Subject: New heavy handling robot

We build handling cells for foundries, press shops and car body lines, and sell them through dealers. Our customers now ask for a floor-mounted six-axis robot arm that moves castings and body parts of up to 400 kg between machines. Please design it. We expect to build 200 a year.

It should carry 400 kg anywhere within a reach of 3700 mm, measured to the wrist centre, in three-shift work. The column must turn at least 160° each way at 65°/s or more. The other joints need at least 90°/s. A part must come back to its place within ±0.2 mm.

Cells are tight. Everything behind and beside the arm must stay within 1.0 m of the middle of the base as the column turns, while the arm works in front. The robot may weigh 3.4 t at most, because dealers unload it with their own trucks. It works behind a fence.

There is dust, oil mist and wash-down, so drives and electrics need IP65. Cables must not hang where a swinging part can catch them.

These faces are fixed:
- Tool side: ISO 9409-1-200-11-M12.
- Floor: our steel floor plates take twelve M24 anchors, at (±365, ±265), (±335, ±335) and (±265, ±365) mm from the middle.
- Supply: our 400 V control cabinet stands apart. Its leads end in two size 24 B plugs, which connect at the base.

This is a middle-priced product. Cost matters, but a stopped line costs our customers more than the robot saves. We are machine builders with our own milling and turning. At 200 a year we can't pay for permanent steel moulds or press tools, and final assembly is done by two fitters with one crane.

---

## What 400 kg asks at full stretch

The shoulder stands 410 mm ahead of the column's axis. The lower arm is 1200 mm long. The forearm runs 2195 mm to the wrist centre, on a line 300 mm above the elbow, so the two lie √(2195² + 300²) = 2215 mm apart. At full stretch the elbow stays bent by 32.2°, and the reach is 410 + √(1200² + 2215² + 2 × 1200 × 2215 × cos 32.2°) = 3703 mm. The tool face lies another 335 mm out.

I estimate 290 kg for the elbow, 210 kg for the forearm tube and 240 kg for the wrist. The load cases follow:

- **Shoulder, arm level:** (400 + 740) kg × 9.81 × 1.2 m = 13.4 kN m. The arm's own weight brings it to about 15.6.
- **Elbow, forearm level:** the payload alone gives 400 × 9.81 × 2.530 m = 9.9 kN m.
- **Floor:** about 38 kN m of overturning. Six anchors a side, on average 322 mm from the centre line, carry 38 / (6 × 0.643) = 9.8 kN on average, and the outermost 38 × 0.474 / 1.26 = 14.3 kN with the arm over a corner. Emergency stops add to this, and their load has still to be worked out.

## Keeping weight off the elbow

| Choice | Taken | Turned down | Why |
| --- | --- | --- | --- |
| Elbow drive | At the shoulder, through a crank and rod | Motor and reducer at the elbow | 129 kg × 9.81 × 1.2 m puts 1.5 kN m more on a shoulder drive with nothing to spare |
| Shoulder balance | Gas-loaded cylinder, 30 kg with its accumulator | Weight behind the arm | The 1.0 m swing limit leaves it a lever of about 1.2 m: 8.5 kN m needs 720 kg, and the robot reaches 3.7 t |
| Shoulder balance | As above | Coil spring | Rising from 45 to 65 kN over 178 mm, it starts 400 mm compressed; the pins come within 370 mm |
| Wrist drives | Motors in the wrist | Motors behind the elbow, with long shafts | They need two nested shafts through J4's 52 mm bore, and bevel gears at the wrist whose play moves the tool; motors in the wrist cost 24 kg about 2 m out, 0.5 kN m |
| Column motor | Beside the axis, through gears | In line | It would block the cables' way up the middle |

The balancer's eye sits 144 mm from the shoulder axis. With the arm level, about 59 kN × 0.144 m gives 8.5 kN m. A counterweight on the crank's tail offsets part of the forearm's weight.

The linkage has a price. Crank and elbow lever are both 467 mm long, but as the arm stretches, the rod's effective lever shrinks. The controller stops at 194 mm, where the rod pulls about 15.7 kN m / 0.194 m = 81 kN. The wrist centre is then 3703 mm out. A forearm of 2070 mm, enough for a straight elbow, would leave it at 3585.

## Six drives from two motor sizes

The main motor gives 48 N m rated and 125 peak, the wrist motor 14.3 and 43. Outputs are taken at 80% efficiency, or at the reducer's own limit if that is lower.

| Axis | Ratio | Static need, kN m | Rated / peak, kN m | Speed |
| --- | --- | --- | --- | --- |
| J1 column | 214 | none | 8.2 / 21.4 | 77°/s |
| J2 shoulder | 200 | 15.6 − 8.5 = 7.1 | 7.0 / 17.5 | 100°/s |
| J3 elbow | 200 | 12.7, estimated | 7.0 / 17.5 | 100°/s |
| J4 forearm | 158 | 1.3 + 0.2 for the hand | 1.8 / 5.4 | 114°/s |
| J5 wrist | 173 | 1.3 + 0.2 | 1.9 / 4.75 | 104°/s |
| J6 flange | 107 | 1.2 with the load 0.3 m off axis | 1.2 / 3.7 | 168°/s |

J1 turns about 12,200 kg m² at full reach, so its peak torque gives full speed in 0.8 s. The fastest motor runs at 100 / 6 × 200 = 3333 rpm, under its limit of 3500.

Every motor has a brake. The shoulder's holds 80 N m × 200 = 16 kN m, just enough for 15.6 if the balancer loses its gas. Nothing is left to stop a falling arm: J2 needs a stronger brake, and a reducer that bears it. Their size has still to be worked out.

All reducers are cycloidal with their own main bearings. Whether J1's bear the 38 kN m of overturning has still to be confirmed by their maker. J1 and J4 are hollow. J5 is belt-driven because its motor lies 280 mm behind the reducer. A 6016 bearing in the far cheek shares the tilting load.

## Sand-cast iron, with an aluminium wrist fork

At 200 a year, sand patterns pay and permanent moulds don't.

| Pieces | Material | Process, and what it asks |
| --- | --- | --- |
| Base, turret, lower arm, crank, rod, elbow and hand housings, forearm tube, balancer bracket | Ductile iron | Sand cast, milled; 4 mm stock on machined faces |
| Counterweight | Cast steel | Sand cast, faced |
| Wrist fork, shoulder motor plates, covers of drums, gears and wrist | A356 | Sand cast, milled; steel under highly loaded screw heads |
| Motor boxes | DC01, 2 mm | Laser-cut, bent, welded |
| Connector plate, battery cover, angle brackets, cable guards; hatches | S235; 5052-H32 | Laser-cut; brackets and guards bent |
| J5 lid, J6 motor plate; J5 motor plate | 6061-T6 | Turned; laser-cut |
| Pivot pins, tool flange | 42CrMo4 | Turned |
| Centre gears, pinions | 42CrMo4 | Turned, hobbed, hardened |
| Cable sleeves, trunnion; clamp rings | C45 | Turned; laser-cut |
| Gaskets | NBR | Cut from sheet |
| Battery board | FR4 | Etched, soldered |

Motors, reducers, bearings, seals, belt, pulleys, balancer, accumulator and sockets are bought.

## Twelve cables through turning joints

Each motor has a power cable and an encoder cable. All twelve rise through a 72 mm bore in the column. Six go on in a 45 mm conduit through the lower arm. Four pass the J4 sleeve, and two reach J6 through the hollow trunnion with a slack loop. Three lithium cells in a sealed pocket in the base keep the encoders' turn counts.

## Building it with one crane

The base takes the J1 reducer, then the turret. Crank, rod and lower arm are joined on a bench and lowered between the shoulder drums. The two shoulder reducers slide in from outside. Elbow, counterweight, forearm and a bench-built wrist follow. Then the harness is pulled in, with the motor boxes taken off again to reach the plugs, the balancer charged, the covers closed and the cable guards screwed on.

Shoulder motors come out behind their boxes. The belt is reached under the near wrist cover, and the forearm cables through two hatches. The J6 motor comes out only after the tool flange and reducer; how long such repairs stop a line must be timed on the first robot.

## Check against the brief

| Target | Verdict |
| --- | --- |
| 400 kg everywhere, three shifts | Missed as a continuous rating: J3 needs 12.7 kN m against 7.0 rated, though under its 17.5 peak, and J2 needs 7.1 against 7.0. Long stops at full stretch must be limited and motor heating tested. J3 needs a larger motor and reducer, rated for 12.7 kN m, and J2 a larger reducer. How they fit the drums, within the 340 kg left under 3.4 t, has still to be worked out. Life in three shifts isn't shown: reducers, pivots and castings need a fatigue sum |
| Reach 3700 mm | Met: 3703 mm in use, with the elbow still bent |
| 65°/s column, 90°/s others | Met by the gearing: 77 and at least 100°/s. To be tested with full load |
| Column ±160° | Missed at the mechanical stop, else to be tested: the controller allows ±180°, but the cables' twist is untried, and the stop lacks the swinging lever between its two blocks. To stop the column at full speed, that lever and buffers that give way must take ½ × 12,200 kg m² × (1.34 rad/s)² = 11 kJ; their size has still to be worked out |
| ±0.2 mm | To be tested. J1's gear play adds 0.15 / 144 / 78 × 4038 = 0.05 mm at the tool |
| 1.0 m swing | Met as drawn, with the arm in front: 907 mm at the shoulder boxes' corners, and 963 mm at the elbow's motor box with the lower arm leaning back 40°. The controller stops the lean there, as the box would pass 1.0 m at about 42°; this costs room close to the base. The larger J2 and J3 drives will push the shoulder boxes out, so the swing must be checked again |
| 3.4 t | Met as drawn: 3060 kg. To be checked again with the larger drives |
| IP65 | Missed at the sockets, else to be tested. Motors, grease rooms and battery pocket are sealed; the cable ways are open, with the sockets' live backs in them. These need a sealed box with glands for fourteen leads, and its room behind the connector plate has still to be worked out |
| No hanging cables | Missed at the elbow fork, else to be tested: most cables run inside, but the conduit is exposed at the shoulder slot and elbow fork, and the shoulder motors' cables run outside the turret for a short way. Guards of 4 mm steel cover the motors' cables at the side and in front, and are open below. The fork needs a sheet guard too, and its shape, clear of the moving arm, has still to be worked out. Sheet across the shoulder slot would foul the conduit or the arm, so the conduit needs a woven polyamide sleeve, 45 mm across in all, which isn't in the model yet, and must be seen to stay inside the slot in every pose |
| Tool face | Met: eleven M12 threads on a 200 mm circle, 125 mm pilot, 12 mm dowel, and rim. The rim is turned to the standard's 250 mm, so a tool that centres on it fits too |
| Floor and plug faces | Met as drawn: twelve 26 mm holes at the given places, and two size 24 B sockets. At the same ratio, J3's larger motor would draw about 26 × 12.7 / 7.68 = 43 A, so the power socket's 40 A poles or the ratio must change, and the motor's cable needs thicker cores than 4 mm² |
| No permanent tooling | Met: sand patterns, laser cutting, bending and machining |
| Two fitters, one crane | To be tried on the first robot |
| Middle price | Not costed: parts and assembly must be priced before release |

Two weak spots remain. J4's rating allows the load's centre 1800 / (400 × 9.81) = 459 mm from the wrist centre, only 124 mm beyond the flange, and less once the hand's own weight is counted. As drawn, deep grippers must carry less. The buyer has yet to say how far out the centre of part and gripper lies; if it is further, J4 and J5 need larger drives. The lower arm's far hub, the elbow lever and the tube's flange are thick enough to shrink in casting, so the first ones will be sectioned there.

Open points, not yet in the model that follows:
- Holding up its release: J2's brake and reducer, J3's drive, the column stop's lever and buffers, the sockets' sealed box, the elbow fork's guard, the conduit's sleeve, J1's tilting load, the anchors' load in emergency stops, life in three shifts, the price

design.py (build123d, millimetres) builds the pieces and their assembly, and ends with product, the parts list, where each made piece names the folder of its shop programs. Part 1 of 5:

FILE: design.py
"""Six-axis parallel-link robot, 400 kg payload, 3700 mm reach. +x is its rear, -y its left side."""

import functools
import math
from collections import namedtuple

from build123d import *


Screws = namedtuple("Screws", "size length spots")
Bearing = namedtuple("Bearing", "bore od width")
Motor = namedtuple("Motor", "square body length flange spigot shaft shaft_length key cap screws")
Reducer = namedtuple("Reducer", "od pilot width flange carrier spigot input crank bore case_screws out_screws")
Gears = namedtuple("Gears", "module wheel pinion width")
Pivot = namedtuple("Pivot", "bearing shoulder seal floor face cap thick screws")
Cover = namedtuple("Cover", "wide high deep holes")
Clip = namedtuple("Clip", "bore screw")


def polar(r, angle):
    return (r * math.cos(math.radians(angle)), r * math.sin(math.radians(angle)))


def ring(count, pcd, start=0):
    return [polar(pcd / 2, start + 360 * k / count) for k in range(count)]


def posts(count, pcd, pitch):
    """Three groups of screws, one through each post of a reducer's carrier."""
    return [polar(pcd / 2, post + pitch * (k - (count - 1) / 2)) for post in (60, 180, 300) for k in range(count)]


def grid(xs, ys):
    return [(x, y) for x in xs for y in ys]


SHOULDER_X, SHOULDER_Z = -410, 1010
ARM = 1200  # shoulder to elbow
FOREARM_UP, FOREARM = 300, 2195  # elbow to the forearm's line, and along it to the wrist centre
HAND = 335  # wrist centre to the flange's face
LEVER = (450, -125)  # crank and elbow lever: the short sides of the parallelogram
LEAN, RISE, NOD = 26.5, 24.5, 24.5  # lower arm leaning back, forearm raised, hand turned down
RANGE = {"J1": (-180, 180), "J2": (-40, 105), "J3": (-30, 140), "J4": (-200, 200), "J5": (-125, 125), "J6": (-360, 360)}
ELBOW_SWING = (-52, 48)  # J3 less J2, from the pose as drawn: the controller keeps the parallelogram open, and the wrist centre within 3703

# ---- Shop sizes
STOCK = 4  # on cast faces that are machined
SPOT_FACE = 2  # under a screw's head on a cast face
LEAD, EDGE = 1, 0.5  # lead-in chamfers, and broken edges
SLIP, PIN_PLAY, SPIGOT_PLAY = 0.04, 0.1, 0.15  # come off a shaft in a reamed or ground bore, a pin in a milled one, and a spigot over 150
TIGHT, CUP_TIGHT = 0.02, 0.08  # interference of a bearing ring, and of a taper roller bearing's cup
RING_PLAY = 0.02  # of a bearing ring that slides into place and is set by its shim: cones on g6 pins, the trunnion's outer ring in H7
SHIM = 1  # DIN 988 rings, chosen at assembly to set each bearing
GASKET, GASKET_SHEET = 1.2, 1.5  # squeezed, and free
CORD, GROOVE, PILOT_GROOVE = 3, (4.1, 2.3), (2.5, 4)  # O-rings: in a face, wide and deep; round a pilot, deep and from its flange
PITCH = {3: 0.5, 4: 0.7, 6: 1, 8: 1.25, 10: 1.5, 12: 1.75, 16: 2, 20: 2.5}
CLEARANCE = {3: 3.4, 4: 4.5, 6: 6.6, 8: 9, 10: 11, 12: 13.5, 16: 17.5, 20: 22}
HEAD = {3: 5.5, 4: 7, 6: 10, 8: 13, 10: 16, 12: 18, 16: 24, 20: 30}
DOWEL, DOWEL_LENGTH, DOWEL_LAND, DOWEL_WAIST = 10, 24, 2, 7.5  # diamond pins: the spigot centres, the pin only clocks
PLUG, PLUG_PITCH, PLUG_LENGTH, GREASE_WAY = 10, 1, 8, 6  # DIN 906
SET_SCREW, SET_SCREW_Z = 6, -16  # ISO 4026 M6 x 6, opposite each key; from the motor's flange
WIDE_CLIP, SMALL_CLIP = Clip(45, 33), Clip(22, 21)  # DIN 3016 P-clips
CLIP_WALL, CLIP_LEGS, CLIP_BAND, CLIP_LINER, CLIP_POST = 2.8, 2.2, 15, 17.4, 12

# ---- Motors and reducers
MAIN_MOTOR = Motor(176, 168, 320, 20, 114.3, 35, 70, 10, 112, Screws(12, 35, ring(4, 200, 45)))
WRIST_MOTOR = Motor(130, 124, 220, 14, 110, 24, 55, 8, 84, Screws(8, 25, ring(4, 145, 45)))
SPIGOT = 5  # height of every motor's and reducer's spigot
J1_REDUCER = Reducer(490, 420, 150, (80, 125), 360, 200, 132, 116, 86, Screws(12, 120, ring(24, 456, 10)), Screws(16, 160, posts(5, 280, 12)))
ARM_REDUCER = Reducer(395, 353, 140, (85, 125), 300, 160, 56, 75, 0, Screws(12, 100, ring(24, 374)), Screws(16, 150, posts(4, 220, 15)))
J4_REDUCER = Reducer(400, 340, 125, (45, 76), 290, 160, 100, 86, 66, Screws(12, 55, ring(20, 372)), Screws(16, 130, posts(4, 220, 15)))
J5_REDUCER = Reducer(250, 212, 88, (62, 80), 176, 80, 40, 45, 0, Screws(10, 55, ring(16, 231)), Screws(12, 90, posts(3, 136, 20)))
J6_REDUCER = Reducer(240, 190, 95, (8, 66), 156, 70, 38, 46, 0, Screws(10, 65, ring(16, 215)), Screws(12, 25, ring(8, 96, 22.5)))
RATIO = {"J1": 78, "J2": 200, "J3": 200, "J4": 46.5, "J5": 115, "J6": 107}  # of the reducers alone
J1_GEARS, J4_GEARS = Gears(3, 96, 35, 35), Gears(2.5, 68, 20, 28)
J1_GEAR_SCREWS, J4_GEAR_SCREWS = Screws(8, 30, ring(8, 114)), Screws(6, 25, ring(8, 88))
GEAR_WEB, BACKLASH, KEYWAY, INPUT_PILOT = 15, 0.15, 3.3, 18
J1_SUN_TOP, J4_SUN_TOP = 158, 207  # from the reducer's output face
J1_SEAL, J4_SEAL = Bearing(80, 100, 10), Bearing(60, 80, 8)
J1_GEAR_BEARING, J4_GEAR_BEARING = Bearing(95, 120, 13), Bearing(75, 95, 10)  # 61819, 61815
SLEEVE_WALL, SLEEVE_STEP, SLEEVE_SEAT, SLEEVE_TIGHT = 4, 2, 34, 0.08
PILOT_PLAY = 0.2  # comes off a reducer case's pilot
LIP, SEAL_TIGHT = 1.2, 0.3  # DIN 3760 seals: preload of the lip, and allowance on the outside

# ---- Base
PLATE, PLATE_R, PLATE_Z = 850, 80, (6, 42)
FOOT = 250
ANCHOR_D, ANCHORS = 26, [(sx * x, sy * y) for x, y in ((365, 265), (335, 335), (265, 365)) for sx in (1, -1) for sy in (1, -1)]
DECK_Z, DECK_UNDER = 200, 150
DOME = [(0, 30), (400, 30), (400, 42), (358, 42, 16), (338, 130, 200), (278, DECK_Z + STOCK, 8), (0, DECK_Z + STOCK)]
DOME_ROOM = [(0, -10), (318, -10), (318, 42), (300, 118, 100), (262, DECK_UNDER, 20), (0, DECK_UNDER)]
REAR_BOX, REAR_BOX_Y, REAR_BOX_Z = 610, 150, 178
REAR_WINDOW, REAR_MIDDLE = (240, 110), 92
SIDE_BOX_X, SIDE_BOX_Y, SIDE_BOX_Z = (-235, 15), 360, (50, 188)
SIDE_WINDOW, SIDE_MIDDLE, SIDE_FLOOR, SIDE_WALL = (190, 92), (-110, 119), 300, 12  # the battery pocket
STOP_BLOCK = [(352, 160), (485, 160), (480, 190), (452, 228, 8), (352, 228, 8)]
STOP_CORE, STOP_CORE_Y = [(378, 140), (458, 140), (456, 181, 12), (439, 203, 12), (378, 203, 12)], 30
BASE_LUG, BASE_LUG_Y = [(-270, 120), (-338, 120), (-345, 200, 4), (-270, 200)], 32
BASE_PORT, DRAIN_R = (-312, 172), 240  # drains the deck, outside the J1 seal
PANEL = 4
CONNECTOR_PLATE, CONNECTOR_THICK, CONNECTOR_SCREWS = (292, 160), 8, Screws(6, 20, grid((-68, 68), (-134, -45, 45, 134)))
SOCKET, SOCKET_FLANGE, SOCKET_CUT, SOCKET_Z = (120, 43, 28), (140, 4), (108, 35), 30  # EN 175301-801 size 24 B
SOCKET_SCREWS, SOCKET_BACK, HARNESS_Y = Screws(4, 10, grid((-65, 65), (-16, 16))), 16, -112
EARTH_AT, EARTH_POST = (575, 100), (50, 28)  # inside the rear box
EARTH_LUG, EARTH_BARREL, LOCK_WASHER = Bearing(6.4, 12, 1), (5.6, 12, 18.4), Bearing(6.1, 11.8, 1.6)  # DIN 46234 and DIN 127, M6
BATTERY_COVER, BATTERY_SCREWS = (240, 136), Screws(6, 16, grid((-108, 0, 108), (-57, 57)))
BOARD, BOARD_SCREWS, BOARD_PLUG = (130, 76, 1.6), Screws(3, 6, grid((-60, 60), (-33, 33))), (50, 0)
BOARD_X, BOARD_BOSS = -125, (12, 8)
GLAND, GLAND_PITCH, GLAND_LENGTH, GLAND_HIGH, GLAND_X = 12, 1.5, 8, 22, -37
CELLS, HOLDER_PEG, HOLDER_PEGS = grid([4], (19, 0, -19)), 2.64, [(-2.75, -5.995), (-49.23, 5.995)]  # Keystone 2460 holders, from the plus pin

# ---- Turret
NECK, NECK_BORE, NECK_Z, RING, RING_Z = 518, 498, 208, 660, (331, 388)
FLOOR_Z, GEAR_ROOM_Z = 430, 398
LEDGE, LEDGE_Z = [(312, 100, 30), (245, 365, 10), (135, 365, 10), (100, 290)], (385, 450)  # a quarter of it
FORK_LIFT_X, FORK_LIFT_Y, FORK_LIFT_Z = (-220, -160, 160, 220), 365, 418
TUB = [(380, -320, 320, 320, 2), (450, -345, 322, 326, 2.25), (580, -395, 300, 331, 2.7), (700, -440, 275, 334, 3)]  # z, front, rear, half width, fullness
TUB_ROOM = [(FLOOR_Z, -304, 298, 298, 2.1), (580, -371, 280, 306, 2.7), (726, -428, 252, 310, 3.1)]
TUB_WINDOW = [(-160, 455, 35), (160, 455, 35), (135, 556, 55), (-135, 556, 55)]
CHEEK_Y = (255, 337)
DRUM_BORE, DRUM_RELIEF_Y = 404, (270, 292)  # cored round the reducer
CHEEK_INNER = [(-540, 830), (-440, 712, 40), (-215, 530, 40), (-160, 440), (215, 440), (215, 555, 20), (140, 615, 20), (165, 700, 30), (112, 765, 40), (-200, 850)]
CHEEK_OUTER = [(-420, 830), (-335, 748, 40), (-113, 567, 40), (-100, 440), (215, 440), (215, 555, 20), (135, 615, 20), (158, 690, 30), (108, 752, 40), (-200, 830)]
TUB_REAR = [(130, 450), (420, 450), (420, 760), (95, 760), (95, 720), (130, 680)]
SIDE_PAD, SIDE_PAD_Y = [(-128, 660, 14), (80, 655, 25), (95, 612, 20), (188, 558, 30), (188, 455, 14), (-105, 455, 14)], 385
SIDE_ROOMS, SIDE_ROOM_Y = [(-78, 0, 478, 548, 15), (98, 172, 478, 548, 15)], 352
LEDGE_POCKET, LEDGE_POCKET_Z = (150, 222, 272, 322, 14), 424
RING_GROOVE, RING_GROOVE_Z = (270, 300), 384  # cored from below
CORE_BEVEL = 7  # in the corners of the cored rooms
SIDE_HOLE, SIDE_HOLE_AT = 70, (48, 537)
CLAMP_PAD, CLAMP_PITCH, CLAMP_BOSS = (70, 678), 60, 38
DRUM, DRUM_Y, DRUM_EDGE = 486, 398, 26
CABLE_HOLE, CABLE_HOLE_AT = 76, (-268, 775)
GUARD, GUARD_AT, GUARD_SCREWS = (180, 143, 43, 130), (-220, 780), Screws(6, 16, grid([20], (-25, 25)))  # over the shoulder motors' cables: long, high, front lip, wide
CABLE, CABLE_PAIR, CONDUIT = {"main": (13, 8), "wrist": (9, 7)}, (4, -7), 45  # power with brake, and encoder; where each lies in its pair
BEAK, BEAK_Y = [(-640, 820, 5), (-560, 844), (-470, 844), (-290, 655), (-470, 722, 60), (-625, 795, 12)], -312
FAR_BLOCK, FAR_BLOCK_Y, FAR_BOSS = [(-470, 697, 8), (-300, 697), (-300, 800), (-470, 800)], 292, (36, (-405, 755))
DOG = [(-250, 212), (-335, 212, 6), (-345, 262, 10), (-318, 315), (-318, 335), (-250, 335)]  # clears the stop block: the swinging lever between them is left out
DOG_Y, DOG_RIM, DOG_RIM_Z, DOG_RIM_Y = 32, 630, 308, 150
DRUM_PORT_Y = 300
J1_MOTOR_ANGLE = -43
J1_POST, J1_POST_Z, J1_BOX_AT = (236, 260, -222, -172), 542, (138, 490)
J1_PORTS = [(-60, -150), (60, 150)]
CONDUIT_POST, J1_CABLE_POST = (-130, -25, 520), (150, 20, 457)
BUFFER, BUFFER_HIGH, BUFFER_STUD, BUFFER_AT, OVERRUN = 36, 20, (8, 16), (260, -277), 2  # met 2 degrees past the limit

# ---- Shoulder drives
CARRIER_Y = 250  # the reducers' output faces
MOTOR_Y = 408
CLAMP_RING = Bearing(348, 400, 5)  # keeps the case screws' heads from sinking into the aluminium plate
DRUM_COVER, DRUM_COVER_Y, DRUM_COVER_WALL, DRUM_COVER_EDGE = 424, (399, 432), 5, 16
DRUM_COVER_SCREWS = Screws(6, 35, grid((-40, 40), (-120, 120)))
SHOULDER_PORTS, PORT_HOLE = grid([0], (-125, 125)), 18  # under the box
POST, POST_Y = (8, 30), 498
SHEET, BEND = 2, 3
BOX_Y, BOX_SCREW = 456, Screws(6, 10, [])
SHOULDER_BOX = Cover(200, 310, 294, [(-128, 28), (0, 28)])  # holes: across the wall, and from its open end
J1_BOX = Cover(248, 190, 370, grid((-76, -50), (16, 42)))  # one half only: open toward the crank
J4_BOX, J4_BOX_AT = Cover(220, 250, 328, [(-48, 100), (4, 100)]), (50, 412)

# ---- Lower arm
ARM_Y = (-245, 270)
ARM_SIDE = [(-212, -30), (-252, 150, 600), (-305, 570, 700), (-222, 900, 1500), (-165, 1160, 600), (-135, 1316, 115), (120, 1316, 112), (98, 950, 900), (122, 660, 900), (268, 290, 300), (212, -30)]
ARM_FLARE_Z, ARM_EDGE = (-60, 300, 520, 720, 920, 1120, 1340), 18
ARM_FLARE = {-330: (10, 48, 74, 150, 230, 247, 248), 300: (225, 232, 236, 240, 245, 247, 248)}  # the far side's y at those heights, in front and behind
ARM_ROOM = [(136, -226, 215, 42, 190), (300, -250, 228, 52, 196), (560, -270, 138, 80, 182), (740, -240, 92, 148, 192), (920, -196, 84, 214, 220), (1040, -168, 84, 222, 224)]  # z, front, rear, far side at both
ARM_WALL = 17
LEG, LEG_Y, FAR_LEG_Y = 430, -200, 15
FAR_LEG = [(-330, 170), (-235, 132, 200), (-150, 95, 150), (-80, 35, 80), (-55, -60), (150, -60), (330, 150), (330, -260), (-330, -260)]  # what is cut away under it
ARM_FLANGE = [(0, FAR_LEG_Y), (84, FAR_LEG_Y, 10), (92, 150, 50), (170, 205, 120), (208, 222, 8), (208, CARRIER_Y + STOCK), (0, CARRIER_Y + STOCK)]
HUB_CORE, HUB_WALL = 140, 26  # the arm's core, and the floor of the hubs of arm and crank
HUB_ROOM = [(-8, -45, 112, 98, 150), (150, -130, 112, 72, 150)]  # z, front, rear, far side at both
SLOT_ROOF, SLOT_R, SLOT_SLOPE, OPENING_EDGE = 135, (112, 88), 0.42, 16
ARM_SCOOP = [(-80, 140, -170, 126), (200, 138, -140, 126), (420, 135, -105, 105), (600, 92, -125, 125), (740, 34, -150, 150), (920, 10, -160, 160)]  # z, floor, sides: room for crank, rod and lever
FORK_Y = 176
FORK_GAP, FORK_SLOPE = [(-FORK_Y, 1400), (-FORK_Y, 900, 250), (-120, 730, 100), (60, 730, 130), (FORK_Y, 900, 250), (FORK_Y, 1400)], 0.22
ELBOW_BOSS, ELBOW_BOSS_Y = 232, 256
ARM_PADS, ARM_PAD_X, ARM_PAD_HIGH = (335, 545, 1020), -14, 9
ARM_DIMPLE, ARM_DIMPLE_AT, ARM_DIMPLE_DEEP = 96, (-16, 818), 26
STOP_LUG, STOP_LUG_Y = [(-95, 229), (-50, 243), (0, 248), (35, 246), (35, 285, 8), (-95, 292, 8)], -275
CONDUIT_HOLE, CONDUIT_LOW, CONDUIT_HIGH = 84, (-120, -65), (-185, -20)
ARM_PORTS, ARM_PORT_Y = [(-122, -128)], 196
LEG_BEARING = Bearing(280, 350, 33)  # 61856

# ---- Balancer
EYE, EYE_LUG, EYE_Y = (22, -142), 128, (52, 78, 154, 186)
EYE_PIN, EYE_HEAD = 40, (82, 6)
EYE_SCREWS, EYE_RELIEF = Screws(6, 16, ring(4, 66, 45)), (56, 18)
BALANCER_Y, BALANCER_FOOT = 116, (-195, 545)
CYLINDER, CYLINDER_Z, CYLINDER_BORE, CYLINDER_ROOM = 116, (-72, -312), 80, (-92, -292)
PISTON, PISTON_ROD, CYLINDER_EYE, SHORTEST = 22, 45, (116, 72), 366
FOOT_PIN, FOOT_HEAD, FOOT_LUG, FOOT_LUG_Y = 40, (52, 6), 84, (62, 86)
BRACKET = [(-65, -88, 10), (-65, 24, 20), (-20, 88, 10), (85, 88, 10), (85, -88, 10)]
BRACKET_PAD = (136, 98)
BRACKET_Z, BRACKET_THICK, BRACKET_SCREWS = 434, 24, Screws(16, 40, [(-45, -35), (-35, 15), (62, -35), (62, 30)])
BRACKET_DOWEL, BRACKET_DOWEL_AT = (20, 40), (25, -20)  # takes the balancer's sideways pull
OIL_PORT, OIL_PORT_Y, OIL_PORT_ANGLE, HOSE = (24, 45), 44, 115, 17  # on the rod's foot, level at mid-swing; DN 10 hose, 330 bar
ACCUMULATOR, ACCUMULATOR_STRAIGHT, ACCUMULATOR_NECK, GAS_VALVE = 146, 90, (32, 20), (28, 12)  # holds the balancer's nitrogen
ACCUMULATOR_AT = (175, 176, BALANCER_FOOT[1])  # the middle of its front dome
BAND, BAND_WALL, BAND_X, BAND_FOOT = 25, 2.5, 200, (-62, 40, 5)  # its clamp; the foot's front end, width and thickness
BAND_SCREWS, BAND_TIE = Screws(8, 20, grid((-50, -25), [0])), Screws(8, 25, [(0, 0)])
BAND_SLIT, BAND_EARS = 8, (24, 26)  # over both ears, and their height
CIRCLIP = {40: (37.5, 1.75)}  # DIN 471: groove, thickness

# ---- Crank, rod and counterweight
CRANK_HUB, CRANK_CORE, CRANK_Y = 304, 150, (-196, -137)
CRANK_WEB = [(0, 150), (345, -50, 40), (345, -170, 40), (0, -150)]
CRANK_BRIDGE = [(228, 5, 20), (285, -40, 20), (362, -120, 15), (345, -168, 15), (228, -112, 20)]
CRANK_HAUNCH = [(-142, [(75, 90, 20), (285, -25, 20), (340, -120, 15), (325, -160, 15), (75, -142, 20)]),
                (-70, [(232, -2, 20), (283, -43, 20), (350, -120, 15), (338, -160, 15), (232, -110, 20)])]  # y, section: leads the rod's offset pull from the bridge into the hub
HAUNCH_CORE, HAUNCH_CORE_AT = (15, 20, 35), (165, -146)
BRIDGE_BEVEL, BRIDGE_BEVEL_X, BRIDGE_BEVEL_SLOPE = [(50, -82), (100, -29), (100, -82)], 180, -0.75  # clears the balancer when the tail is down
BRIDGE_CORE, BRIDGE_CORE_AT = 42, (278, -84)
LUG, LUG_Y = 176, (50, 95)
CRANK_BEAM = [(240, -15), (560, -30, 200), (820, 66, 100), (940, 66), (940, -100), (760, -130, 300), (470, -205), (240, -105)]
TAIL_CORE, TAIL_CORE_X = 60, 835
TAIL_X, TAIL_Y, TAIL_Z = (880, 950), (-35, 105), (-104, 74)
WEIGHT = [(998, 88, 12), (1218, 162, 14), (1208, -90, 30), (1118, -140, 30)]  # its near face
WEIGHT_CORE = [(TAIL_X[1] - STOCK, 80, 12), (1224, 168, 14), (1214, -95, 30), (TAIL_X[1] - STOCK, -175, 30)]  # its section at the tail
WEIGHT_Y = (-230, 300)
WEIGHT_BOSS, WEIGHT_BOSS_AT = 56, (1085, -95, 158)
WEIGHT_HOLE, WEIGHT_HOLE_AT, WEIGHT_CAP = 70, (1092, -15), 90  # cored from the far side
WEIGHT_SCREWS, WEIGHT_SEAT = Screws(20, 200, grid((-50, 50), (-36, 36))), 1110
ROD_EYE_D, ROD_EYE_Y, ROD_THICK = 156, 45, 60
ROD_SIDE = [(-60, 20), (-32, 110, 300), (38, 600, 2500), (-32, 1090, 300), (-60, 1180), (72, 1180), (92, 1050, 300), (100, 600, 2500), (92, 150, 300), (72, 20)]
ROD_BOSSES, ROD_BOSS = [(52, 1035), (56, 975), (62, 845), (66, 785), (69, 650)], 28
ROD_PIVOT = Pivot(Bearing(60, 110, 23.75), 80, 10, 10, LUG_Y[1], 168, 14, Screws(8, 20, ring(10, 144)))  # 30212
ELBOW_PIVOT = Pivot(Bearing(90, 160, 32.5), 120, 12, 125, 238, 190, 12, Screws(10, 30, ring(12, 168)))  # 30218
ELBOW_CAP_CROWN = (146, 10)
SHIM_OD = {60: 75, 80: 100, 90: 110}  # DIN 988

# ---- Elbow housing
J4_X = -329  # the reducer's output face
HOUSING_X = (-253, -88)
HOUSING = [(0, -253 - STOCK), (228, -253 - STOCK), (228, -160, 22), (182, -122, 30), (180, -88 + STOCK), (0, -88 + STOCK)]
HOUSING_LAND = 26  # length of the gear cover's bore
HOUSING_BORE, HOUSING_LEG_Y, HOUSING_BOSS, HOUSING_BOSS_Y = 296, (98, 145), 220, 170
HOUSING_SIDE = [(-245, 240), (-228, 95, 40), (-115, -70, 60), (0, -108, 100), (150, -75, 40), (170, 70, 60), (-20, 160, 90), (-100, 240)]
HOUSING_NECK = [(30, -190, -110, 140), (110, -236, -125, 150), (170, -249, -140, 181), (225, -251, -155, 209)]  # z, front, rear, half width
HOUSING_ROOM = [(-280, 72), (-75, 72, 12), (-75, 260), (40, 260), (75, 0, 40), (50, -160), (-280, -160)]
LEVER_SIDE = [(40, 140), (205, 205, 70), (310, 5, 40), (470, -44), (440, -208), (260, -165, 200), (90, -85)]
NECK_ROOM, NECK_ROOM_X = [(-96, 60), (96, 60), (96, 140, 10), (0, 104, 120), (-96, 140, 10)], (-205, -118)
LEVER_ROOM, LEVER_ROOM_Y = [(20, 100), (190, 168, 40), (280, -4, 20), (355, -4, 8), (355, -30, 8), (280, -45, 20), (238, -118, 30), (20, -30)], 62
LEVER_HORN, LEVER_HORN_AT, LEVER_PAD = 104, (345, -14), (315, -108)
ROD_SLOT = [(320, -70, 40), (600, 60), (600, -260), (235, -260)]
GEAR_COVER, GEAR_COVER_THICK, GEAR_COVER_SCREWS = 360, 18, Screws(8, 25, ring(10, 326)[1:])
COVER_RELIEF, COVER_RELIEF_R = 416, 26  # the legs run into the ring in this radius, clear of the cover's seat
J4_PORTS = [(-95, 75), (20, -125)]
STANDOFF, STANDOFF_STUD, ELBOW_CLIP_Z = 30, 8, 215
ANGLE, J4_BRACKET_Z = (240, 36, 90, 6), 390  # long, foot, high, thick
J4_BRACKET_SCREWS = Screws(6, 14, grid((-25, 25), (-85, 85)))
MARK_ANGLE = 18  # zero-mark pads across the J4 seam

# ---- Forearm
TUBE, TUBE_BORE, TUBE_X, BELL, BELL_BORE, BELL_X = 248, 218, -1425, 460, 414, -259
TUBE_FLANGE, TUBE_FLANGE_THICK, TUBE_SPIGOT = 308, 25, (226, 8)
TUBE_SCREWS = Screws(12, 45, ring(16, 280, 11.25))
WRIST_WASHER = Bearing(13, 24, 2.5)  # ISO 7089, 300 HV: keeps those screws' heads from sinking into the aluminium fork
FLARE = [(TUBE / 2, -520, 220), (BELL / 2, -352, 100)]
FLARE_ROOM = [(TUBE_BORE / 2, -510, 220), (172, -408, 25), (172, -372, 10), (0, -372)]
HATCH, HATCH_X, HATCH_Y, HATCH_HOLE, HATCH_THICK = 168, (-1255, -697), -128, 120, 6
HATCH_SCREWS = Screws(6, 16, ring(6, 147))
TUBE_POST_Y = 84  # behind the front hatch

# ---- Wrist
BELT_PITCH, BELT_WIDE, BELT_TEETH, PULLEYS, BELT_Y = 8, 30, 100, (36, 24), -214  # HTD 8M
J5_MOTOR_X = 279.6
OVAL, OVAL_Y, OVAL_SCREW_IN = (152, 136), -200, 16
OVAL_COVER, OVAL_CROWN_IN, OVAL_WALL, OVAL_LAND = (11, 39), 50, 6, 28  # rim and crown heights
FAR_OVAL, FAR_OVAL_X, FAR_OVAL_Y, FAR_COVER = (150, 134), 225, 180, (7, 22)
WRIST_GAP_Y, WRIST_GAP = 126, [(-300, -200), (290, -200), (186, -45, 20), (186, 45, 20), (290, 200), (-300, 200)]
WRIST_BODY = [(170, -185, 176, 136, 8), (290, -185, 176, 131, 8), (420, -162, 156, 127, 4.4), (540, -126, 126, 124.5, 2.1), (590, -123, 123, 123, 2)]  # x, near, far, half height, fullness
WRIST_ROOM = [(300, -140, 140, 100, 4), (420, -135, 125, 105, 3), (560, -107, 107, 107, 2)]
CHEEK_POCKET, CHEEK_POCKET_Y = [(84, 118, 8), (150, 28, 12), (240, 113, 8)], -146
WRIST_TUBE_X, WRIST_BORE = 530, 206
J5_Y, J5_MOTOR_Y, MOTOR_ROOM, MOTOR_ROOM_R = -88, -172, 138, 24
J5_PLATE, J5_PLATE_SCREWS, BELT_TRAVEL = (202, 12), Screws(8, 25, ring(4, 172)), 3
WASHER = Bearing(8.4, 16, 1.6)  # ISO 7089, over the slots
J5_PORTS, J5_LID_Y, J5_SEAL, INPUT_BEARING = grid([0], (-88, 88)), (-186, -194), Bearing(40, 52, 7), Bearing(35, 55, 10)  # 61907
TRUNNION_BEARING, TRUNNION_Y, TRUNNION_BORE, TRUNNION_SPIGOT, TRUNNION_HEAD = Bearing(80, 125, 22), 138, 40, (52, 10), (90, 6)  # 6016
TRUNNION_SCREWS, TRUNNION_SINK = Screws(6, 55, ring(6, 67)), 4  # sunk, as the cables pass over them
TRUNNION_SEAL = Bearing(80, 110, 10)  # DIN 3760, its lip toward the hand
BARREL, BARREL_Y, HAND_WALL = 272, 120, 20
NOSE = [(-243, 120, 120, 2), (-190, 119, 122, 2.1), (-110, 117, 129, 2.6), (-10, 114, 133, 3.4)]  # x, half width, half height, fullness
NOSE_ROOM, NOSE_ROOM_X = (-67, 96, -104, 104, 70), -158
J6_X, J6_PLATE_THICK, J6_PLATE_SCREWS = -305, 20, Screws(6, 25, ring(4, 166))
HAND_PAD, HAND_PAD_X, HAND_PAD_Y, HAND_PORTS = 124, (-200, -192), 123, [(-150, 48), (-150, -48)]
J6_PORT_Y, J6_PORTS = 121, grid([J6_X + J6_REDUCER.width + 0.5], (-21, 21))  # open between the reducer and its plate
TOOL_FLANGE, TOOL_PILOT, TOOL_DOWEL, TOOL_HOLES = 250, (125, 8), 12, ring(12, 200)  # ISO 9409-1-200-11-M12: the dowel takes the first place


# ---------------------------------------------------------------- features

Seat = namedtuple("Seat", "plane d high inner fit", defaults=(0, False))  # a round recess or face; the plane is its floor
Boss = namedtuple("Boss", "plane d high outer")  # a round spigot; the plane is its shoulder
Flat = namedtuple("Flat", "plane long wide")  # a faced rectangle
Holes = namedtuple("Holes", "plane spots d depth kind pitch edge", defaults=(0, 0))  # drill, tap, ream, or sink (a flat counterbore); edge: the mouth is countersunk so much
WAYS = {"+X": (1, 0, 0), "-X": (-1, 0, 0), "+Y": (0, 1, 0), "-Y": (0, -1, 0), "+Z": (0, 0, 1), "-Z": (0, 0, -1)}
CUT = Mode.SUBTRACT


def facing(way, x=0, y=0, z=0):
    return Plane((x, y, z), x_dir=(0, 0, 1) if way[1] == "X" else (1, 0, 0), z_dir=WAYS[way])


def side(sign, y, x=0, z=0):
    """The plane y from the middle, on the far (1) or near (-1) side, looking outward."""
    return facing("+Y" if sign > 0 else "-Y", x, sign * y, z)


def point(axis, u, v, along):
    return {"X": Vector(along, u, v), "Y": Vector(u, along, v), "Z": Vector(u, v, along)}[axis]


def corners_of(corners):
    """For each corner (u, v) or (u, v, radius): the corner itself, or the start, middle and end of its arc."""
    out = []
    for before, here, after in zip([corners[-1], *corners], corners, [*corners[1:], corners[0]]):
        p = Vector(*here[:2])
        if len(here) < 3:
            out.append([p])
            continue
        a, b = (Vector(*before[:2]) - p).normalized(), (Vector(*after[:2]) - p).normalized()
        half = math.radians(a.get_angle(b)) / 2
        run = here[2] / math.tan(half)
        out.append([p + a * run, p + (a + b).normalized() * (here[2] / math.sin(half) - here[2]), p + b * run])
    return out


def outline(corners, place):
    """A face through rounded corners; place(u, v) gives each point in space."""
    runs = [[place(p.X, p.Y) for p in run] for run in corners_of(corners)]
    edges = []
    for run, following in zip(runs, [*runs[1:], runs[0]]):
        edges += [Edge.make_three_point_arc(*run)] if len(run) == 3 else []
        edges += [Edge.make_line(run[-1], following[0])] if (run[-1] - following[0]).length > 1e-6 else []
    return Face(Wire(edges))


def sketch(axis, shape, along):
    """shape, across the axis: a list of corners, or a function of place."""
    def place(u, v):
        return point(axis, u, v, along)
    return shape(place) if callable(shape) else outline(shape, place)


def rectangle(u0, u1, v0, v1, r=0):
    return [(u, v, r) if r else (u, v) for u, v in ((u0, v0), (u1, v0), (u1, v1), (u0, v1))]


def centred(wide, high, r=0, at=(0, 0)):
    return rectangle(at[0] - wide / 2, at[0] + wide / 2, at[1] - high / 2, at[1] + high / 2, r)


def circle(d, at=(0, 0)):
    return lambda place: Face(Wire(Edge.make_circle(d / 2, Plane(place(*at), x_dir=place(1, 0) - place(0, 0), z_dir=(place(1, 0) - place(0, 0)).cross(place(0, 1) - place(0, 0))))))


def oval(r0, r1, apart, at=(0, 0)):
    """Two arcs and their tangents; the second centre lies apart along u."""
    turn = math.degrees(math.acos((r0 - r1) / apart))
    points = [polar(r0, a) for a in (turn, 180, -turn)] + [(apart + polar(r1, a)[0], polar(r1, a)[1]) for a in (-turn, 0, turn)]

    def face(place):
        p = [place(at[0] + u, at[1] + v) for u, v in points]
        return Face(Wire([Edge.make_three_point_arc(*p[:3]), Edge.make_line(p[2], p[3]), Edge.make_three_point_arc(*p[3:]), Edge.make_line(p[5], p[0])]))
    return face


def full(u0, u1, v0, v1, fullness):
    """A section between an ellipse (2) and a rectangle (8)."""
    reach = [(abs(math.cos(t)) ** fullness + abs(math.sin(t)) ** fullness) ** (-1 / fullness) for t in (k * math.pi / 16 for k in range(32))]
    points = [polar(r, k * 11.25) for k, r in enumerate(reach)]
    return lambda place: Face(Wire(Edge.make_spline([place((u0 + u1 + (u1 - u0) * u) / 2, (v0 + v1 + (v1 - v0) * v) / 2) for u, v in points], periodic=True, parameters=list(range(33)))))


def beyond(points, limit):
    """All that lies between a smooth curve through points and u = limit."""
    def face(place):
        curve, corners = [place(*p) for p in points], [place(limit, points[-1][1]), place(limit, points[0][1])]
        return Face(Wire([Edge.make_spline(curve, parameters=[v for _, v in points]), *(Edge.make_line(a, b) for a, b in zip([curve[-1], *corners], [*corners, curve[0]]))]))
    return face


def prism(axis, shape, start, end, edge=0, ends=(0, -1), mode=Mode.ADD):
    """Extrudes shape from start to end, and rounds the edges of those ends."""
    with BuildPart() as feature:
        extrude(sketch(axis, shape, start), amount=abs(end - start), dir=point(axis, 0, 0, end - start).normalized())
        if edge:
            faces = feature.faces().sort_by(Axis((0, 0, 0), point(axis, 0, 0, end - start)))
            fillet([e for k in ends for e in faces[k].edges()], edge)
    add(feature.part, mode=mode)


def turned(axis, profile, at=(0, 0), mode=Mode.ADD):
    """Revolves corners (radius, along) about the axis through at."""
    revolve(outline(profile, lambda r, along: point(axis, at[0] + r, at[1], along)), Axis(point(axis, *at, 0), point(axis, 0, 0, 1)), mode=mode)


def lofted(axis, sections, ruled=False, edge=0, mode=Mode.ADD):
    """Lofts through sections (along, shape), and rounds the edges of the last."""
    with BuildPart() as feature:
        loft([sketch(axis, shape, along) for along, shape in sections], ruled=ruled)
        if edge:
            fillet(feature.faces().sort_by(Axis((0, 0, 0), point(axis, 0, 0, sections[-1][0] - sections[0][0])))[-1].edges(), edge)
    add(feature.part, mode=mode)


def tapped(plane, spots, size, depth, fine=0):
    return Holes(plane, spots, size, depth, "tap", fine or PITCH[size])


def cleared(plane, screws, depth):
    return Holes(plane, screws.spots, CLEARANCE[screws.size], depth, "drill")


def sunk(plane, screws, depth=None):
    return Holes(plane, screws.spots, HEAD[screws.size] + 2, depth or screws.size + 1, "sink")


def dowelled(plane, radius):
    return Holes(plane, [(radius, 0)], DOWEL, DOWEL_LENGTH / 2 + 1, "ream")


def grease_port(plane, depth, spots=((0, 0),)):
    return [Holes(plane, spots, GREASE_WAY, depth, "drill"), tapped(plane, spots, PLUG, PLUG_LENGTH + 3, PLUG_PITCH)]


def set_screw_hole(outside, bore, z):
    return tapped(facing("-X", -outside / 2, 0, z), [(0, 0)], SET_SCREW, (outside - bore) / 2 + 1)


def quarter(plane, turn=90):
    return Plane(plane.location * Rot(0, 0, turn))


def clip_post(plane, clip, high):
    """Carries a P-clip's loop and its screw."""
    add(plane * Solid.extrude(sketch("Z", oval(CLIP_POST, CLIP_POST, clip.screw), 0), (0, 0, -high)))


def clip_hole(plane, clip):
    return tapped(plane, [(clip.screw, 0)], 6, 10)


def spin(profile):
    return Solid.revolve(outline(profile, lambda r, z: Vector(r, 0, z)), 360, Axis.Z)


def removed(feature):
    """The solids that a machined feature takes away."""
    if isinstance(feature, Flat):
        return [feature.plane * Solid.make_box(feature.long, feature.wide, STOCK + 1, Plane((-feature.long / 2, -feature.wide / 2, 0)))]
    r = feature.d / 2
    if isinstance(feature, Boss):
        return [feature.plane * spin([(r, 0), (feature.outer / 2, 0), (feature.outer / 2, feature.high), (r - LEAD, feature.high), (r, feature.high - LEAD)])]
    if isinstance(feature, Seat):
        mouth = [(r, feature.high - LEAD), (r + LEAD, feature.high)] if feature.fit else [(r, feature.high)]
        return [feature.plane * spin([(0, 0), (r, 0), *mouth, (0, feature.high)])]
    floor = [(0, -feature.depth), (r, -feature.depth)]
    if feature.kind == "tap":  # the tap drill runs on for three pitches
        core, deeper = r - feature.pitch / 2, feature.depth + 3 * feature.pitch
        floor = [(0, -deeper - 0.6 * core), (core, -deeper), (core, -feature.depth), floor[1]]
    mouth = [(r, -feature.edge), (r + feature.edge, 0)] if feature.edge else [(r, 0)]
    hole = spin([*floor, *mouth, (0, 0)])
    return [hole.moved(feature.plane.location * Pos(u, v)) for u, v in feature.spots]


def machined(blank, features):
    with BuildPart() as piece:
        add(blank)
        for kind in (None, "sink", "drill", "ream", "tap"):  # faces and seats first
            if cuts := [solid for feature in features if getattr(feature, "kind", None) == kind for solid in removed(feature)]:
                add(cuts, mode=CUT)
    return piece.part


def steps(*rows):
    """A turned profile's corners from rows (diameter, from, to)."""
    return [corner for d, start, end in rows for corner in ((d / 2, start), (d / 2, end))]


def broken(profile, *corners, size=LEAD):
    """The profile with those corners chamfered."""
    out = []
    for k, p in enumerate(profile):
        near = [Vector(*profile[(k + step) % len(profile)]) - Vector(*p) for step in (-1, 1)]
        out += [(p[0] + size * v.X / v.length, p[1] + size * v.Y / v.length) for v in near] if k in corners else [p]
    return out


def revolved(profile):
    with BuildPart() as piece:
        turned("Z", profile)
    return piece.part


def centres(gears):
    return gears.module * (gears.wheel + gears.pinion) / 2


def carrier_face(plane, reducer, depth):
    """What a reducer's output is bolted to: the pilot, the tapped holes and the dowel."""
    spots = reducer.out_screws.spots
    return [Seat(plane.offset(-SPIGOT - 1), reducer.spigot, SPIGOT + 1, 0, True), tapped(plane, spots, reducer.out_screws.size, depth), dowelled(plane, math.hypot(*spots[0]))]


def sleeve_seat(plane, seal, depth):
    """Under the pilot: the seat of a cable sleeve."""
    return [Seat(plane.offset(-depth), seal.bore - SLEEVE_STEP, depth - SPIGOT - 1, seal.bore - SLEEVE_STEP - 2 * STOCK, True)]


def pin_seat(plane, pivot, through):
    """In a fork's cheek: the bore of a flanged pin, and its screws."""
    return [Seat(plane.offset(-through), pivot.shoulder, through, pivot.shoulder - 2 * STOCK, True), tapped(plane, pivot.screws.spots, pivot.screws.size, 2.2 * pivot.screws.size)]


def bearing_seat(plane, pivot, face):
    """In an eye: the seat of a taper roller bearing and its seal."""
    return [Seat(plane, pivot.bearing.od - CUP_TIGHT, face - pivot.floor, pivot.bearing.od - 20, True)]


J1_MOTOR_AT = polar(centres(J1_GEARS), J1_MOTOR_ANGLE)
J1_CASE_SCREWS = J1_REDUCER.case_screws._replace(spots=[at for at in J1_REDUCER.case_screws.spots if math.dist(at, J1_MOTOR_AT) > MAIN_MOTOR.spigot])  # none under the motor
SHOULDER_AT = (SHOULDER_X, SHOULDER_Z)
BUFFER_PLANE = Plane(Pos(SHOULDER_X, 0, SHOULDER_Z) * Rot(0, -RANGE["J2"][1] - OVERRUN, 0) * facing("+X", STOP_LUG[0][0] - BUFFER_HIGH, BUFFER_AT[1], BUFFER_AT[0]).location)


# ---------------------------------------------------------------- base and turret

@functools.cache
def base_casting():
    with BuildPart() as base:
        prism("Z", centred(PLATE, PLATE, PLATE_R), *PLATE_Z, edge=6, ends=[-1])
        for x, y in grid((-1, 1), (-1, 1)):
            prism("Z", centred(FOOT, FOOT, PLATE_R - 4, (x * (PLATE - FOOT - 8) / 2, y * (PLATE - FOOT - 8) / 2)), -STOCK, PLATE_Z[0])
        turned("Z", DOME)
        prism("X", rectangle(-REAR_BOX_Y, REAR_BOX_Y, PLATE_Z[0], REAR_BOX_Z, 12), 200, REAR_BOX + STOCK)
        prism("Y", rectangle(*SIDE_BOX_X, 20, SIDE_BOX_Z[1], 8), 100, SIDE_BOX_Y - 6)
        prism("Y", rectangle(*SIDE_BOX_X, *SIDE_BOX_Z, 8), 100, SIDE_BOX_Y + STOCK)
        prism("Y", STOP_BLOCK, -55, 55, edge=6, ends=[0, -1])
        prism("Y", BASE_LUG, -BASE_LUG_Y, BASE_LUG_Y, edge=3)
        prism("Y", circle(44, (0, BASE_PORT[1])), -250, BASE_PORT[0], edge=4, ends=[-1])
        turned("Z", DOME_ROOM, mode=CUT)
        prism("X", centred(*REAR_WINDOW, 15, (0, REAR_MIDDLE)), 150, REAR_BOX + 10, mode=CUT)
        prism("Y", STOP_CORE, -STOP_CORE_Y, STOP_CORE_Y, mode=CUT)
        prism("X", centred(40, EARTH_POST[1], 4, (EARTH_AT[1] + 8, REAR_MIDDLE)), EARTH_AT[0] - EARTH_POST[0], EARTH_AT[0] + STOCK)
        prism("Y", centred(*(size + 2 * SIDE_WALL for size in SIDE_WINDOW), 12, SIDE_MIDDLE), SIDE_FLOOR - SIDE_WALL, SIDE_FLOOR + 30)
        prism("Y", centred(*SIDE_WINDOW, 12, SIDE_MIDDLE), SIDE_BOX_Y + 10, SIDE_FLOOR, mode=CUT)
        prism("Y", centred(176, 70, 12, (SIDE_MIDDLE[0], SIDE_MIDDLE[1] - 6)), SIDE_FLOOR - SIDE_WALL, 150, mode=CUT)
        for u, v in BOARD_SCREWS.spots:
            prism("Y", circle(BOARD_BOSS[0], (BOARD_X + u, SIDE_MIDDLE[1] + v)), SIDE_FLOOR, SIDE_FLOOR + BOARD_BOSS[1] + STOCK)
    return base.part


DECK = facing("+Z", z=DECK_Z)
REAR_FACE = facing("+X", REAR_BOX, 0, REAR_MIDDLE)
SIDE_FACE = facing("+Y", SIDE_MIDDLE[0], SIDE_BOX_Y, SIDE_MIDDLE[1])
BOARD_FACE, GLAND_FACE = facing("+Y", BOARD_X, SIDE_FLOOR + BOARD_BOSS[1], SIDE_MIDDLE[1]), facing("+Y", GLAND_X, SIDE_FLOOR, SIDE_MIDDLE[1])
EARTH_FACE = facing("+X", *EARTH_AT, REAR_MIDDLE)  # left bare of paint
BASE_PORT_FACE = facing("-Y", 0, *BASE_PORT)
BASE_CUTS = [
    *[Flat(facing("-Z", x * (PLATE - FOOT) / 2, y * (PLATE - FOOT) / 2), FOOT + 20, FOOT + 20) for x, y in grid((-1, 1), (-1, 1))],
    Seat(DECK, 580, STOCK, J1_REDUCER.spigot - 2 * STOCK), *carrier_face(DECK, J1_REDUCER, 34), *sleeve_seat(DECK, J1_SEAL, 52),
    Flat(REAR_FACE, REAR_BOX_Z + 10, 2 * REAR_BOX_Y + 10), tapped(REAR_FACE, CONNECTOR_SCREWS.spots, 6, 14), Seat(EARTH_FACE, 39, STOCK), tapped(EARTH_FACE, [(0, 0)], 6, 12),
    Flat(SIDE_FACE, 262, SIDE_BOX_Z[1] - SIDE_BOX_Z[0] + 2), tapped(SIDE_FACE, BATTERY_SCREWS.spots, 6, 14),
    Flat(BOARD_FACE, BOARD[0] + 12, BOARD[1] + 12), tapped(BOARD_FACE, BOARD_SCREWS.spots, 3, 7), tapped(GLAND_FACE, [(0, 0)], GLAND, SIDE_WALL + 1, GLAND_PITCH),
    Holes(facing("+Z", z=PLATE_Z[1]), ANCHORS, ANCHOR_D, PLATE_Z[1] + 1, "drill", edge=EDGE),  # M24 anchors
    *grease_port(BASE_PORT_FACE, 3 - BASE_PORT[0] - DRAIN_R), Holes(DECK, [(0, -DRAIN_R)], GREASE_WAY, DECK_Z - BASE_PORT[1], "drill"),
]


def make_base():
    return machined(base_casting(), BASE_CUTS)


CONDUIT_POST_FACE, J1_CABLE_POST_FACE = quarter(facing("+Z", *CONDUIT_POST), -90), quarter(facing("+Z", *J1_CABLE_POST))


@functools.cache
def turret_casting():
    ledge = [(sx * c[0], sy * c[1], *c[2:]) for sx, sy in ((1, 1), (-1, 1), (-1, -1), (1, -1)) for c in LEDGE[::sx * sy]]
    with BuildPart() as turret:
        lofted("Z", [(z, full(front, rear, -half, half, n)) for z, front, rear, half, n in TUB])
        prism("Y", TUB_REAR, -400, 400, mode=CUT)
        turned("Z", [(0, NECK_Z), (NECK / 2, NECK_Z, 4), (NECK / 2, RING_Z[0], 10), (RING / 2, RING_Z[0], 8), (RING / 2, RING_Z[1]), (0, RING_Z[1])])
        prism("Z", ledge, *LEDGE_Z, edge=5)
        prism("Y", DOG, -DOG_Y, DOG_Y, edge=4)
        with BuildPart(mode=Mode.PRIVATE) as rim:
            prism("Z", circle(DOG_RIM), DOG_RIM_Z, RING_Z[0] + 5, edge=5, ends=[0])
            prism("Z", rectangle(-RING, -200, -DOG_RIM_Y, DOG_RIM_Y), NECK_Z, RING_Z[1], mode=Mode.INTERSECT)
        add(rim.part)
        turned("Z", broken(rectangle(*RING_GROOVE, RING_Z[0], RING_GROOVE_Z), 2, 3, size=CORE_BEVEL), mode=CUT)
        for s in (1, -1):
            lofted("Y", [(s * CHEEK_Y[0], CHEEK_INNER), (s * CHEEK_Y[1], CHEEK_OUTER)], ruled=True, edge=10)
            turned("Y", [(0, s * CHEEK_Y[0]), (DRUM / 2, s * CHEEK_Y[0], 6), (DRUM / 2, s * DRUM_Y, DRUM_EDGE), (0, s * DRUM_Y)], SHOULDER_AT)
            prism("Y", SIDE_PAD, s * 290, s * SIDE_PAD_Y, edge=10, ends=[-1])
            prism("Y", oval(CLAMP_BOSS / 2, CLAMP_BOSS / 2, CLAMP_PITCH, (CLAMP_PAD[0] - CLAMP_PITCH / 2, CLAMP_PAD[1])), s * 330, s * (CHEEK_Y[1] + 10), edge=3, ends=[-1])
            prism("X", centred(44, 56, 10, (s * DRUM_PORT_Y, SHOULDER_Z)), SHOULDER_X - 220, SHOULDER_X - DRUM / 2 - 4)
        prism("Y", BEAK, -CHEEK_Y[0], BEAK_Y, edge=4, ends=[-1])
        prism("Y", FAR_BLOCK, CHEEK_Y[0], FAR_BLOCK_Y)
        prism("Y", circle(*FAR_BOSS), FAR_BLOCK_Y, CHEEK_Y[0] - 10, edge=4, ends=[-1])
        add(BUFFER_PLANE * Solid.make_cylinder(BUFFER, 2 * BUFFER_HIGH).moved(Pos(14, 0, 0)), mode=CUT)
        lofted("Z", [(z, full(front, rear, -half, half, n)) for z, front, rear, half, n in TUB_ROOM], mode=CUT)
        prism("X", TUB_WINDOW, -250, -460, mode=CUT)
        turned("Z", broken([(0, NECK_Z - 1), (200, NECK_Z - 1), (200, 345), (208, 345), (208, GEAR_ROOM_Z), (0, GEAR_ROOM_Z)], 4, size=CORE_BEVEL), mode=CUT)
        prism("Z", circle(NECK_BORE), NECK_Z - 1, DECK_Z + J1_REDUCER.flange[1] - STOCK, mode=CUT)
        prism("Z", circle(J1_SEAL.bore + 6), GEAR_ROOM_Z - 1, FLOOR_Z + 1, mode=CUT)
        prism("Z", centred(MAIN_MOTOR.square + 8, MAIN_MOTOR.square + 8, 4, J1_MOTOR_AT), FLOOR_Z, LEDGE_Z[1], mode=CUT)
        prism("Z", centred(MAIN_MOTOR.square, MAIN_MOTOR.square, 22, J1_MOTOR_AT), FLOOR_Z - 1, FLOOR_Z + STOCK)
        prism("Z", circle(MAIN_MOTOR.spigot + 10, J1_MOTOR_AT), 347, GEAR_ROOM_Z, mode=CUT)
        prism("Z", centred(*BRACKET_PAD, 12, (BALANCER_FOOT[0] + 10, BALANCER_Y - 3)), FLOOR_Z - 1, BRACKET_Z + STOCK)
        prism("Z", rectangle(*J1_POST, 4), LEDGE_Z[0] + 5, J1_POST_Z)
        clip_post(CONDUIT_POST_FACE, WIDE_CLIP, CONDUIT_POST[2] - FLOOR_Z + 1)
        clip_post(J1_CABLE_POST_FACE, SMALL_CLIP, J1_CABLE_POST[2] - FLOOR_Z + 1)
        for s in (1, -1):
            prism("Y", circle(ARM_REDUCER.pilot + 6, SHOULDER_AT), s * (CHEEK_Y[0] - 1), s * (CARRIER_Y + 50), mode=CUT)
            turned("Y", broken(rectangle(0, DRUM_BORE / 2, *(s * y for y in DRUM_RELIEF_Y)), 1, 2, size=CORE_BEVEL), SHOULDER_AT, mode=CUT)
            prism("Y", circle(DRUM_BORE, SHOULDER_AT), s * (CARRIER_Y + ARM_REDUCER.flange[0] + STOCK), s * (DRUM_Y + 1), mode=CUT)
            prism("Y", circle(CABLE_HOLE, CABLE_HOLE_AT), s * (CHEEK_Y[0] - 1), s * (DRUM_Y + 1), mode=CUT)
            prism("Y", circle(SIDE_HOLE, SIDE_HOLE_AT), s * 280, s * (SIDE_PAD_Y + 1), mode=CUT)
            prism("Z", [(x, s * y, r) for x, y, r in rectangle(*LEDGE_POCKET)], RING_Z[1] - 8, LEDGE_POCKET_Z, mode=CUT)
            for x0, x1, z0, z1, r in SIDE_ROOMS:
                lofted("Y", [(s * y, rectangle(x0 + by, x1 - by, z0 + by, z1 - by, r - by)) for y, by in ((240, 0), (SIDE_ROOM_Y - CORE_BEVEL, 0), (SIDE_ROOM_Y, CORE_BEVEL))], ruled=True, mode=CUT)
    return turret.part


J1_CASE_FACE = facing("-Z", z=DECK_Z + J1_REDUCER.flange[1])
FLOOR = facing("+Z", z=FLOOR_Z)
J1_MOTOR_FACE = facing("+Z", *J1_MOTOR_AT, FLOOR_Z)
BRACKET_FACE = facing("+Z", BALANCER_FOOT[0], BALANCER_Y, BRACKET_Z)
BAND_FACE = facing("+Z", BAND_X, ACCUMULATOR_AT[1], FLOOR_Z)
DRUM_PORTS = [facing("-X", SHOULDER_X - DRUM / 2 - 4, s * DRUM_PORT_Y, SHOULDER_Z) for s in (1, -1)]
J1_BOX_PLANE = facing("+Z", J1_BOX_AT[0], J1_MOTOR_AT[1], J1_BOX_AT[1])
J1_POST_FACE = facing("+X", J1_POST[1], J1_MOTOR_AT[1], J1_BOX_AT[1])
GUARD_FACES = [side(s, CHEEK_Y[1], *GUARD_AT) for s in (1, -1)]

TURRET_CUTS = [
    Seat(J1_CASE_FACE, J1_REDUCER.od + 2, STOCK, J1_REDUCER.pilot - 2 * STOCK), Seat(J1_CASE_FACE.offset(-27), J1_REDUCER.pilot, 27, 400, True),
    Seat(facing("-Z", z=GEAR_ROOM_Z + J1_GEAR_BEARING.width), J1_GEAR_BEARING.od - TIGHT, J1_GEAR_BEARING.width, J1_SEAL.bore + 6, True),
    Seat(facing("-Z", z=GEAR_ROOM_Z + J1_GEAR_BEARING.width + 1), J1_GEAR_BEARING.od - 8, 1, J1_SEAL.bore + 6),  # clears the inner ring
    Flat(J1_MOTOR_FACE, MAIN_MOTOR.square + 4, MAIN_MOTOR.square + 4), Flat(BRACKET_FACE.shift_origin(BRACKET_FACE.origin + Vector(10, -3, 0)), BRACKET_PAD[0] + 2, BRACKET_PAD[1] + 2),
    Seat(J1_MOTOR_FACE.offset(GEAR_ROOM_Z - FLOOR_Z - 1), MAIN_MOTOR.spigot, FLOOR_Z - GEAR_ROOM_Z + 1, MAIN_MOTOR.spigot - 2 * STOCK, True),
    Seat(FLOOR.offset(-J1_SEAL.width), J1_SEAL.od, J1_SEAL.width, J1_SEAL.bore + 6, True),
    sunk(FLOOR.offset(STOCK), J1_CASE_SCREWS, J1_CASE_SCREWS.size + 1 + STOCK), cleared(FLOOR, J1_CASE_SCREWS, FLOOR_Z - J1_CASE_FACE.origin.Z + 1),
    tapped(J1_MOTOR_FACE, MAIN_MOTOR.screws.spots, 12, 21), tapped(BRACKET_FACE, BRACKET_SCREWS.spots, 16, 22), tapped(BAND_FACE, BAND_SCREWS.spots, 8, 17), *grease_port(FLOOR, 33, J1_PORTS),
    Holes(BRACKET_FACE, [BRACKET_DOWEL_AT], BRACKET_DOWEL[0], BRACKET_DOWEL[1] / 2 + 1, "ream"), clip_hole(CONDUIT_POST_FACE, WIDE_CLIP), clip_hole(J1_CABLE_POST_FACE, SMALL_CLIP),
    tapped(BUFFER_PLANE, [(0, 0)], BUFFER_STUD[0], BUFFER_STUD[1] + 3), *[hole for port in DRUM_PORTS for hole in grease_port(port, 72)],
    *[cut for s in (1, -1) for seat in [side(s, CARRIER_Y + ARM_REDUCER.flange[0], *SHOULDER_AT)] for cut in (
        Seat(seat, ARM_REDUCER.od + 3, STOCK, ARM_REDUCER.pilot - 2 * STOCK),
        Seat(seat.offset(-36), ARM_REDUCER.pilot, 36, ARM_REDUCER.pilot - 2 * STOCK, True), tapped(seat, ARM_REDUCER.case_screws.spots, 12, 30),
        tapped(side(s, FORK_LIFT_Y, z=FORK_LIFT_Z), grid(FORK_LIFT_X, [0]), 16, 28),
        tapped(side(s, CHEEK_Y[1] + 10, *CLAMP_PAD), grid((-CLAMP_PITCH / 2, CLAMP_PITCH / 2), [0]), 8, 14))],
    tapped(J1_POST_FACE, [(v, -u) for u, v in J1_BOX.holes], 6, 12), *[tapped(face, GUARD_SCREWS.spots, 6, 14) for face in GUARD_FACES],
]


def make_turret():
    return machined(turret_casting(), TURRET_CUTS)


# ---------------------------------------------------------------- lower arm, crank and rod

def clamp_pad(at, y0, y1):
    prism("Y", oval(CLAMP_BOSS / 2, CLAMP_BOSS / 2, CLAMP_PITCH, (at[0] - CLAMP_PITCH / 2, at[1])), y0, y1, edge=3, ends=[-1])


def arm_openings(wall):
    """The slot for the crank and the gap of the fork, each wider by wall."""
    slot = [(LEG_Y - 2.5 * wall, -560), (FAR_LEG_Y + wall, -560), (FAR_LEG_Y + wall, SLOT_ROOF + wall, SLOT_R[0]), (LEG_Y - 2.5 * wall, SLOT_ROOF + wall, SLOT_R[1])]
    extrude(sketch("X", slot, -330), amount=750, dir=Vector(1, 0, SLOT_SLOPE).normalized(), mode=CUT)
    extrude(sketch("X", [(y + math.copysign(wall, y), z - wall, *r) for y, z, *r in FORK_GAP], -330), amount=600, dir=Vector(1, 0, FORK_SLOPE).normalized(), mode=CUT)


def arm_scoop(wall):
    lofted("Z", [(z, full(floor - wall, floor + 300, near - wall, far + wall, 4)) for z, floor, near, far in ARM_SCOOP], mode=CUT)


@functools.cache
def arm_casting():
    near, far = ARM_Y
    with BuildPart() as arm:
        prism("Y", ARM_SIDE, near, far)
        lofted("X", [(x, beyond(list(zip(ys, ARM_FLARE_Z)), far + 10)) for x, ys in ARM_FLARE.items()], ruled=True, mode=CUT)
        skin = [f for f in arm.faces() if abs(f.normal_at().Y) < 0.001 and f.center().Z > -29]
        fillet([e for e in arm.edges() if e.center().Z > -29 and sum(e in f.edges() for f in skin) == 1], ARM_EDGE)
        whole = arm.part
        arm_openings(0)
        opened = arm.edges(Select.LAST)
        fillet([e for e in arm.edges() if e in opened and e.center().Z > -29 and whole.shell().distance_to(e @ 0.5) < 0.01 and near + 30 < (e @ 0.5).Y < FORK_Y + 1], OPENING_EDGE)
        prism("Y", FAR_LEG, LEG_Y, far + 10, mode=CUT)
        arm_scoop(0)
        turned("Y", ARM_FLANGE)
        for at in ARM_PORTS:
            prism("Y", circle(30, at), 230, ARM_PORT_Y)
        prism("Y", circle(LEG), LEG_Y, -CARRIER_Y - STOCK)
        prism("Y", circle(EYE_LUG, EYE), EYE_Y[0], 215, edge=6, ends=[0])
        prism("Y", [(EYE[0] - 58, EYE[1] + 20), (EYE[0] + 60, EYE[1] - 10), (90, -10), (-60, -20)], EYE_Y[0] + 1, 200)
        prism("Y", [(-260, -60), (EYE[0] - 60, EYE[1] + 66, 30), (EYE[0] + 60, EYE[1] + 66, 30), (260, -60), (260, -260), (-260, -260)], EYE_Y[1], EYE_Y[2], mode=CUT)
        for s in (1, -1):
            prism("Y", circle(ELBOW_BOSS - 10, (0, ARM)), s * 220, s * ELBOW_BOSS_Y, edge=4, ends=[-1])
        for z in ARM_PADS:
            clamp_pad((ARM_PAD_X, z), near + 1, near - ARM_PAD_HIGH)
        prism("Y", STOP_LUG, near + 1, STOP_LUG_Y)
        prism("Y", circle(ARM_DIMPLE, ARM_DIMPLE_AT), near - 1, near + ARM_DIMPLE_DEEP, edge=5, ends=[-1], mode=CUT)
        with BuildPart(mode=CUT):
            lofted("Z", [(z, [(front, near + ARM_WALL, 14), (rear, near + ARM_WALL, 14), (rear, y1, 14), (front, y0, 14)]) for z, front, rear, y0, y1 in ARM_ROOM], ruled=True)
            arm_openings(ARM_WALL)
            arm_scoop(ARM_WALL)
            prism("Y", circle(ARM_DIMPLE + 2 * ARM_WALL, ARM_DIMPLE_AT), near, near + ARM_DIMPLE_DEEP + 12, mode=CUT)
            prism("Y", circle(LEG + 10), near, LEG_Y, mode=CUT)
        prism("Z", circle(CONDUIT_HOLE, CONDUIT_LOW), 150, 330, mode=CUT)
        prism("Z", circle(CONDUIT_HOLE, CONDUIT_HIGH), 700, 900, mode=CUT)
        prism("Y", centred(EYE_RELIEF[0], EYE_LUG, 26, (EYE[0], EYE[1] + (EYE_RELIEF[0] - EYE_LUG) / 2)), EYE_Y[3], EYE_Y[3] + EYE_RELIEF[1], mode=CUT)  # the reamer runs out into it
        prism("Y", circle(HUB_CORE), CARRIER_Y + 10, FAR_LEG_Y + HUB_WALL + 2, edge=20, ends=[-1], mode=CUT)
        lofted("Z", [(z, [(front, FAR_LEG_Y + HUB_WALL, 14), (rear, FAR_LEG_Y + HUB_WALL, 14), (rear, y1, 14), (front, y0, 14)]) for z, front, rear, y0, y1 in HUB_ROOM], ruled=True, mode=CUT)
        prism("Y", circle(LEG_BEARING.od - 20), LEG_Y + 1, -CARRIER_Y - 10, mode=CUT)
    return arm.part


ARM_FACE, EYE_FACE = side(1, CARRIER_Y), facing("-Y", EYE[0], EYE_Y[0], EYE[1])
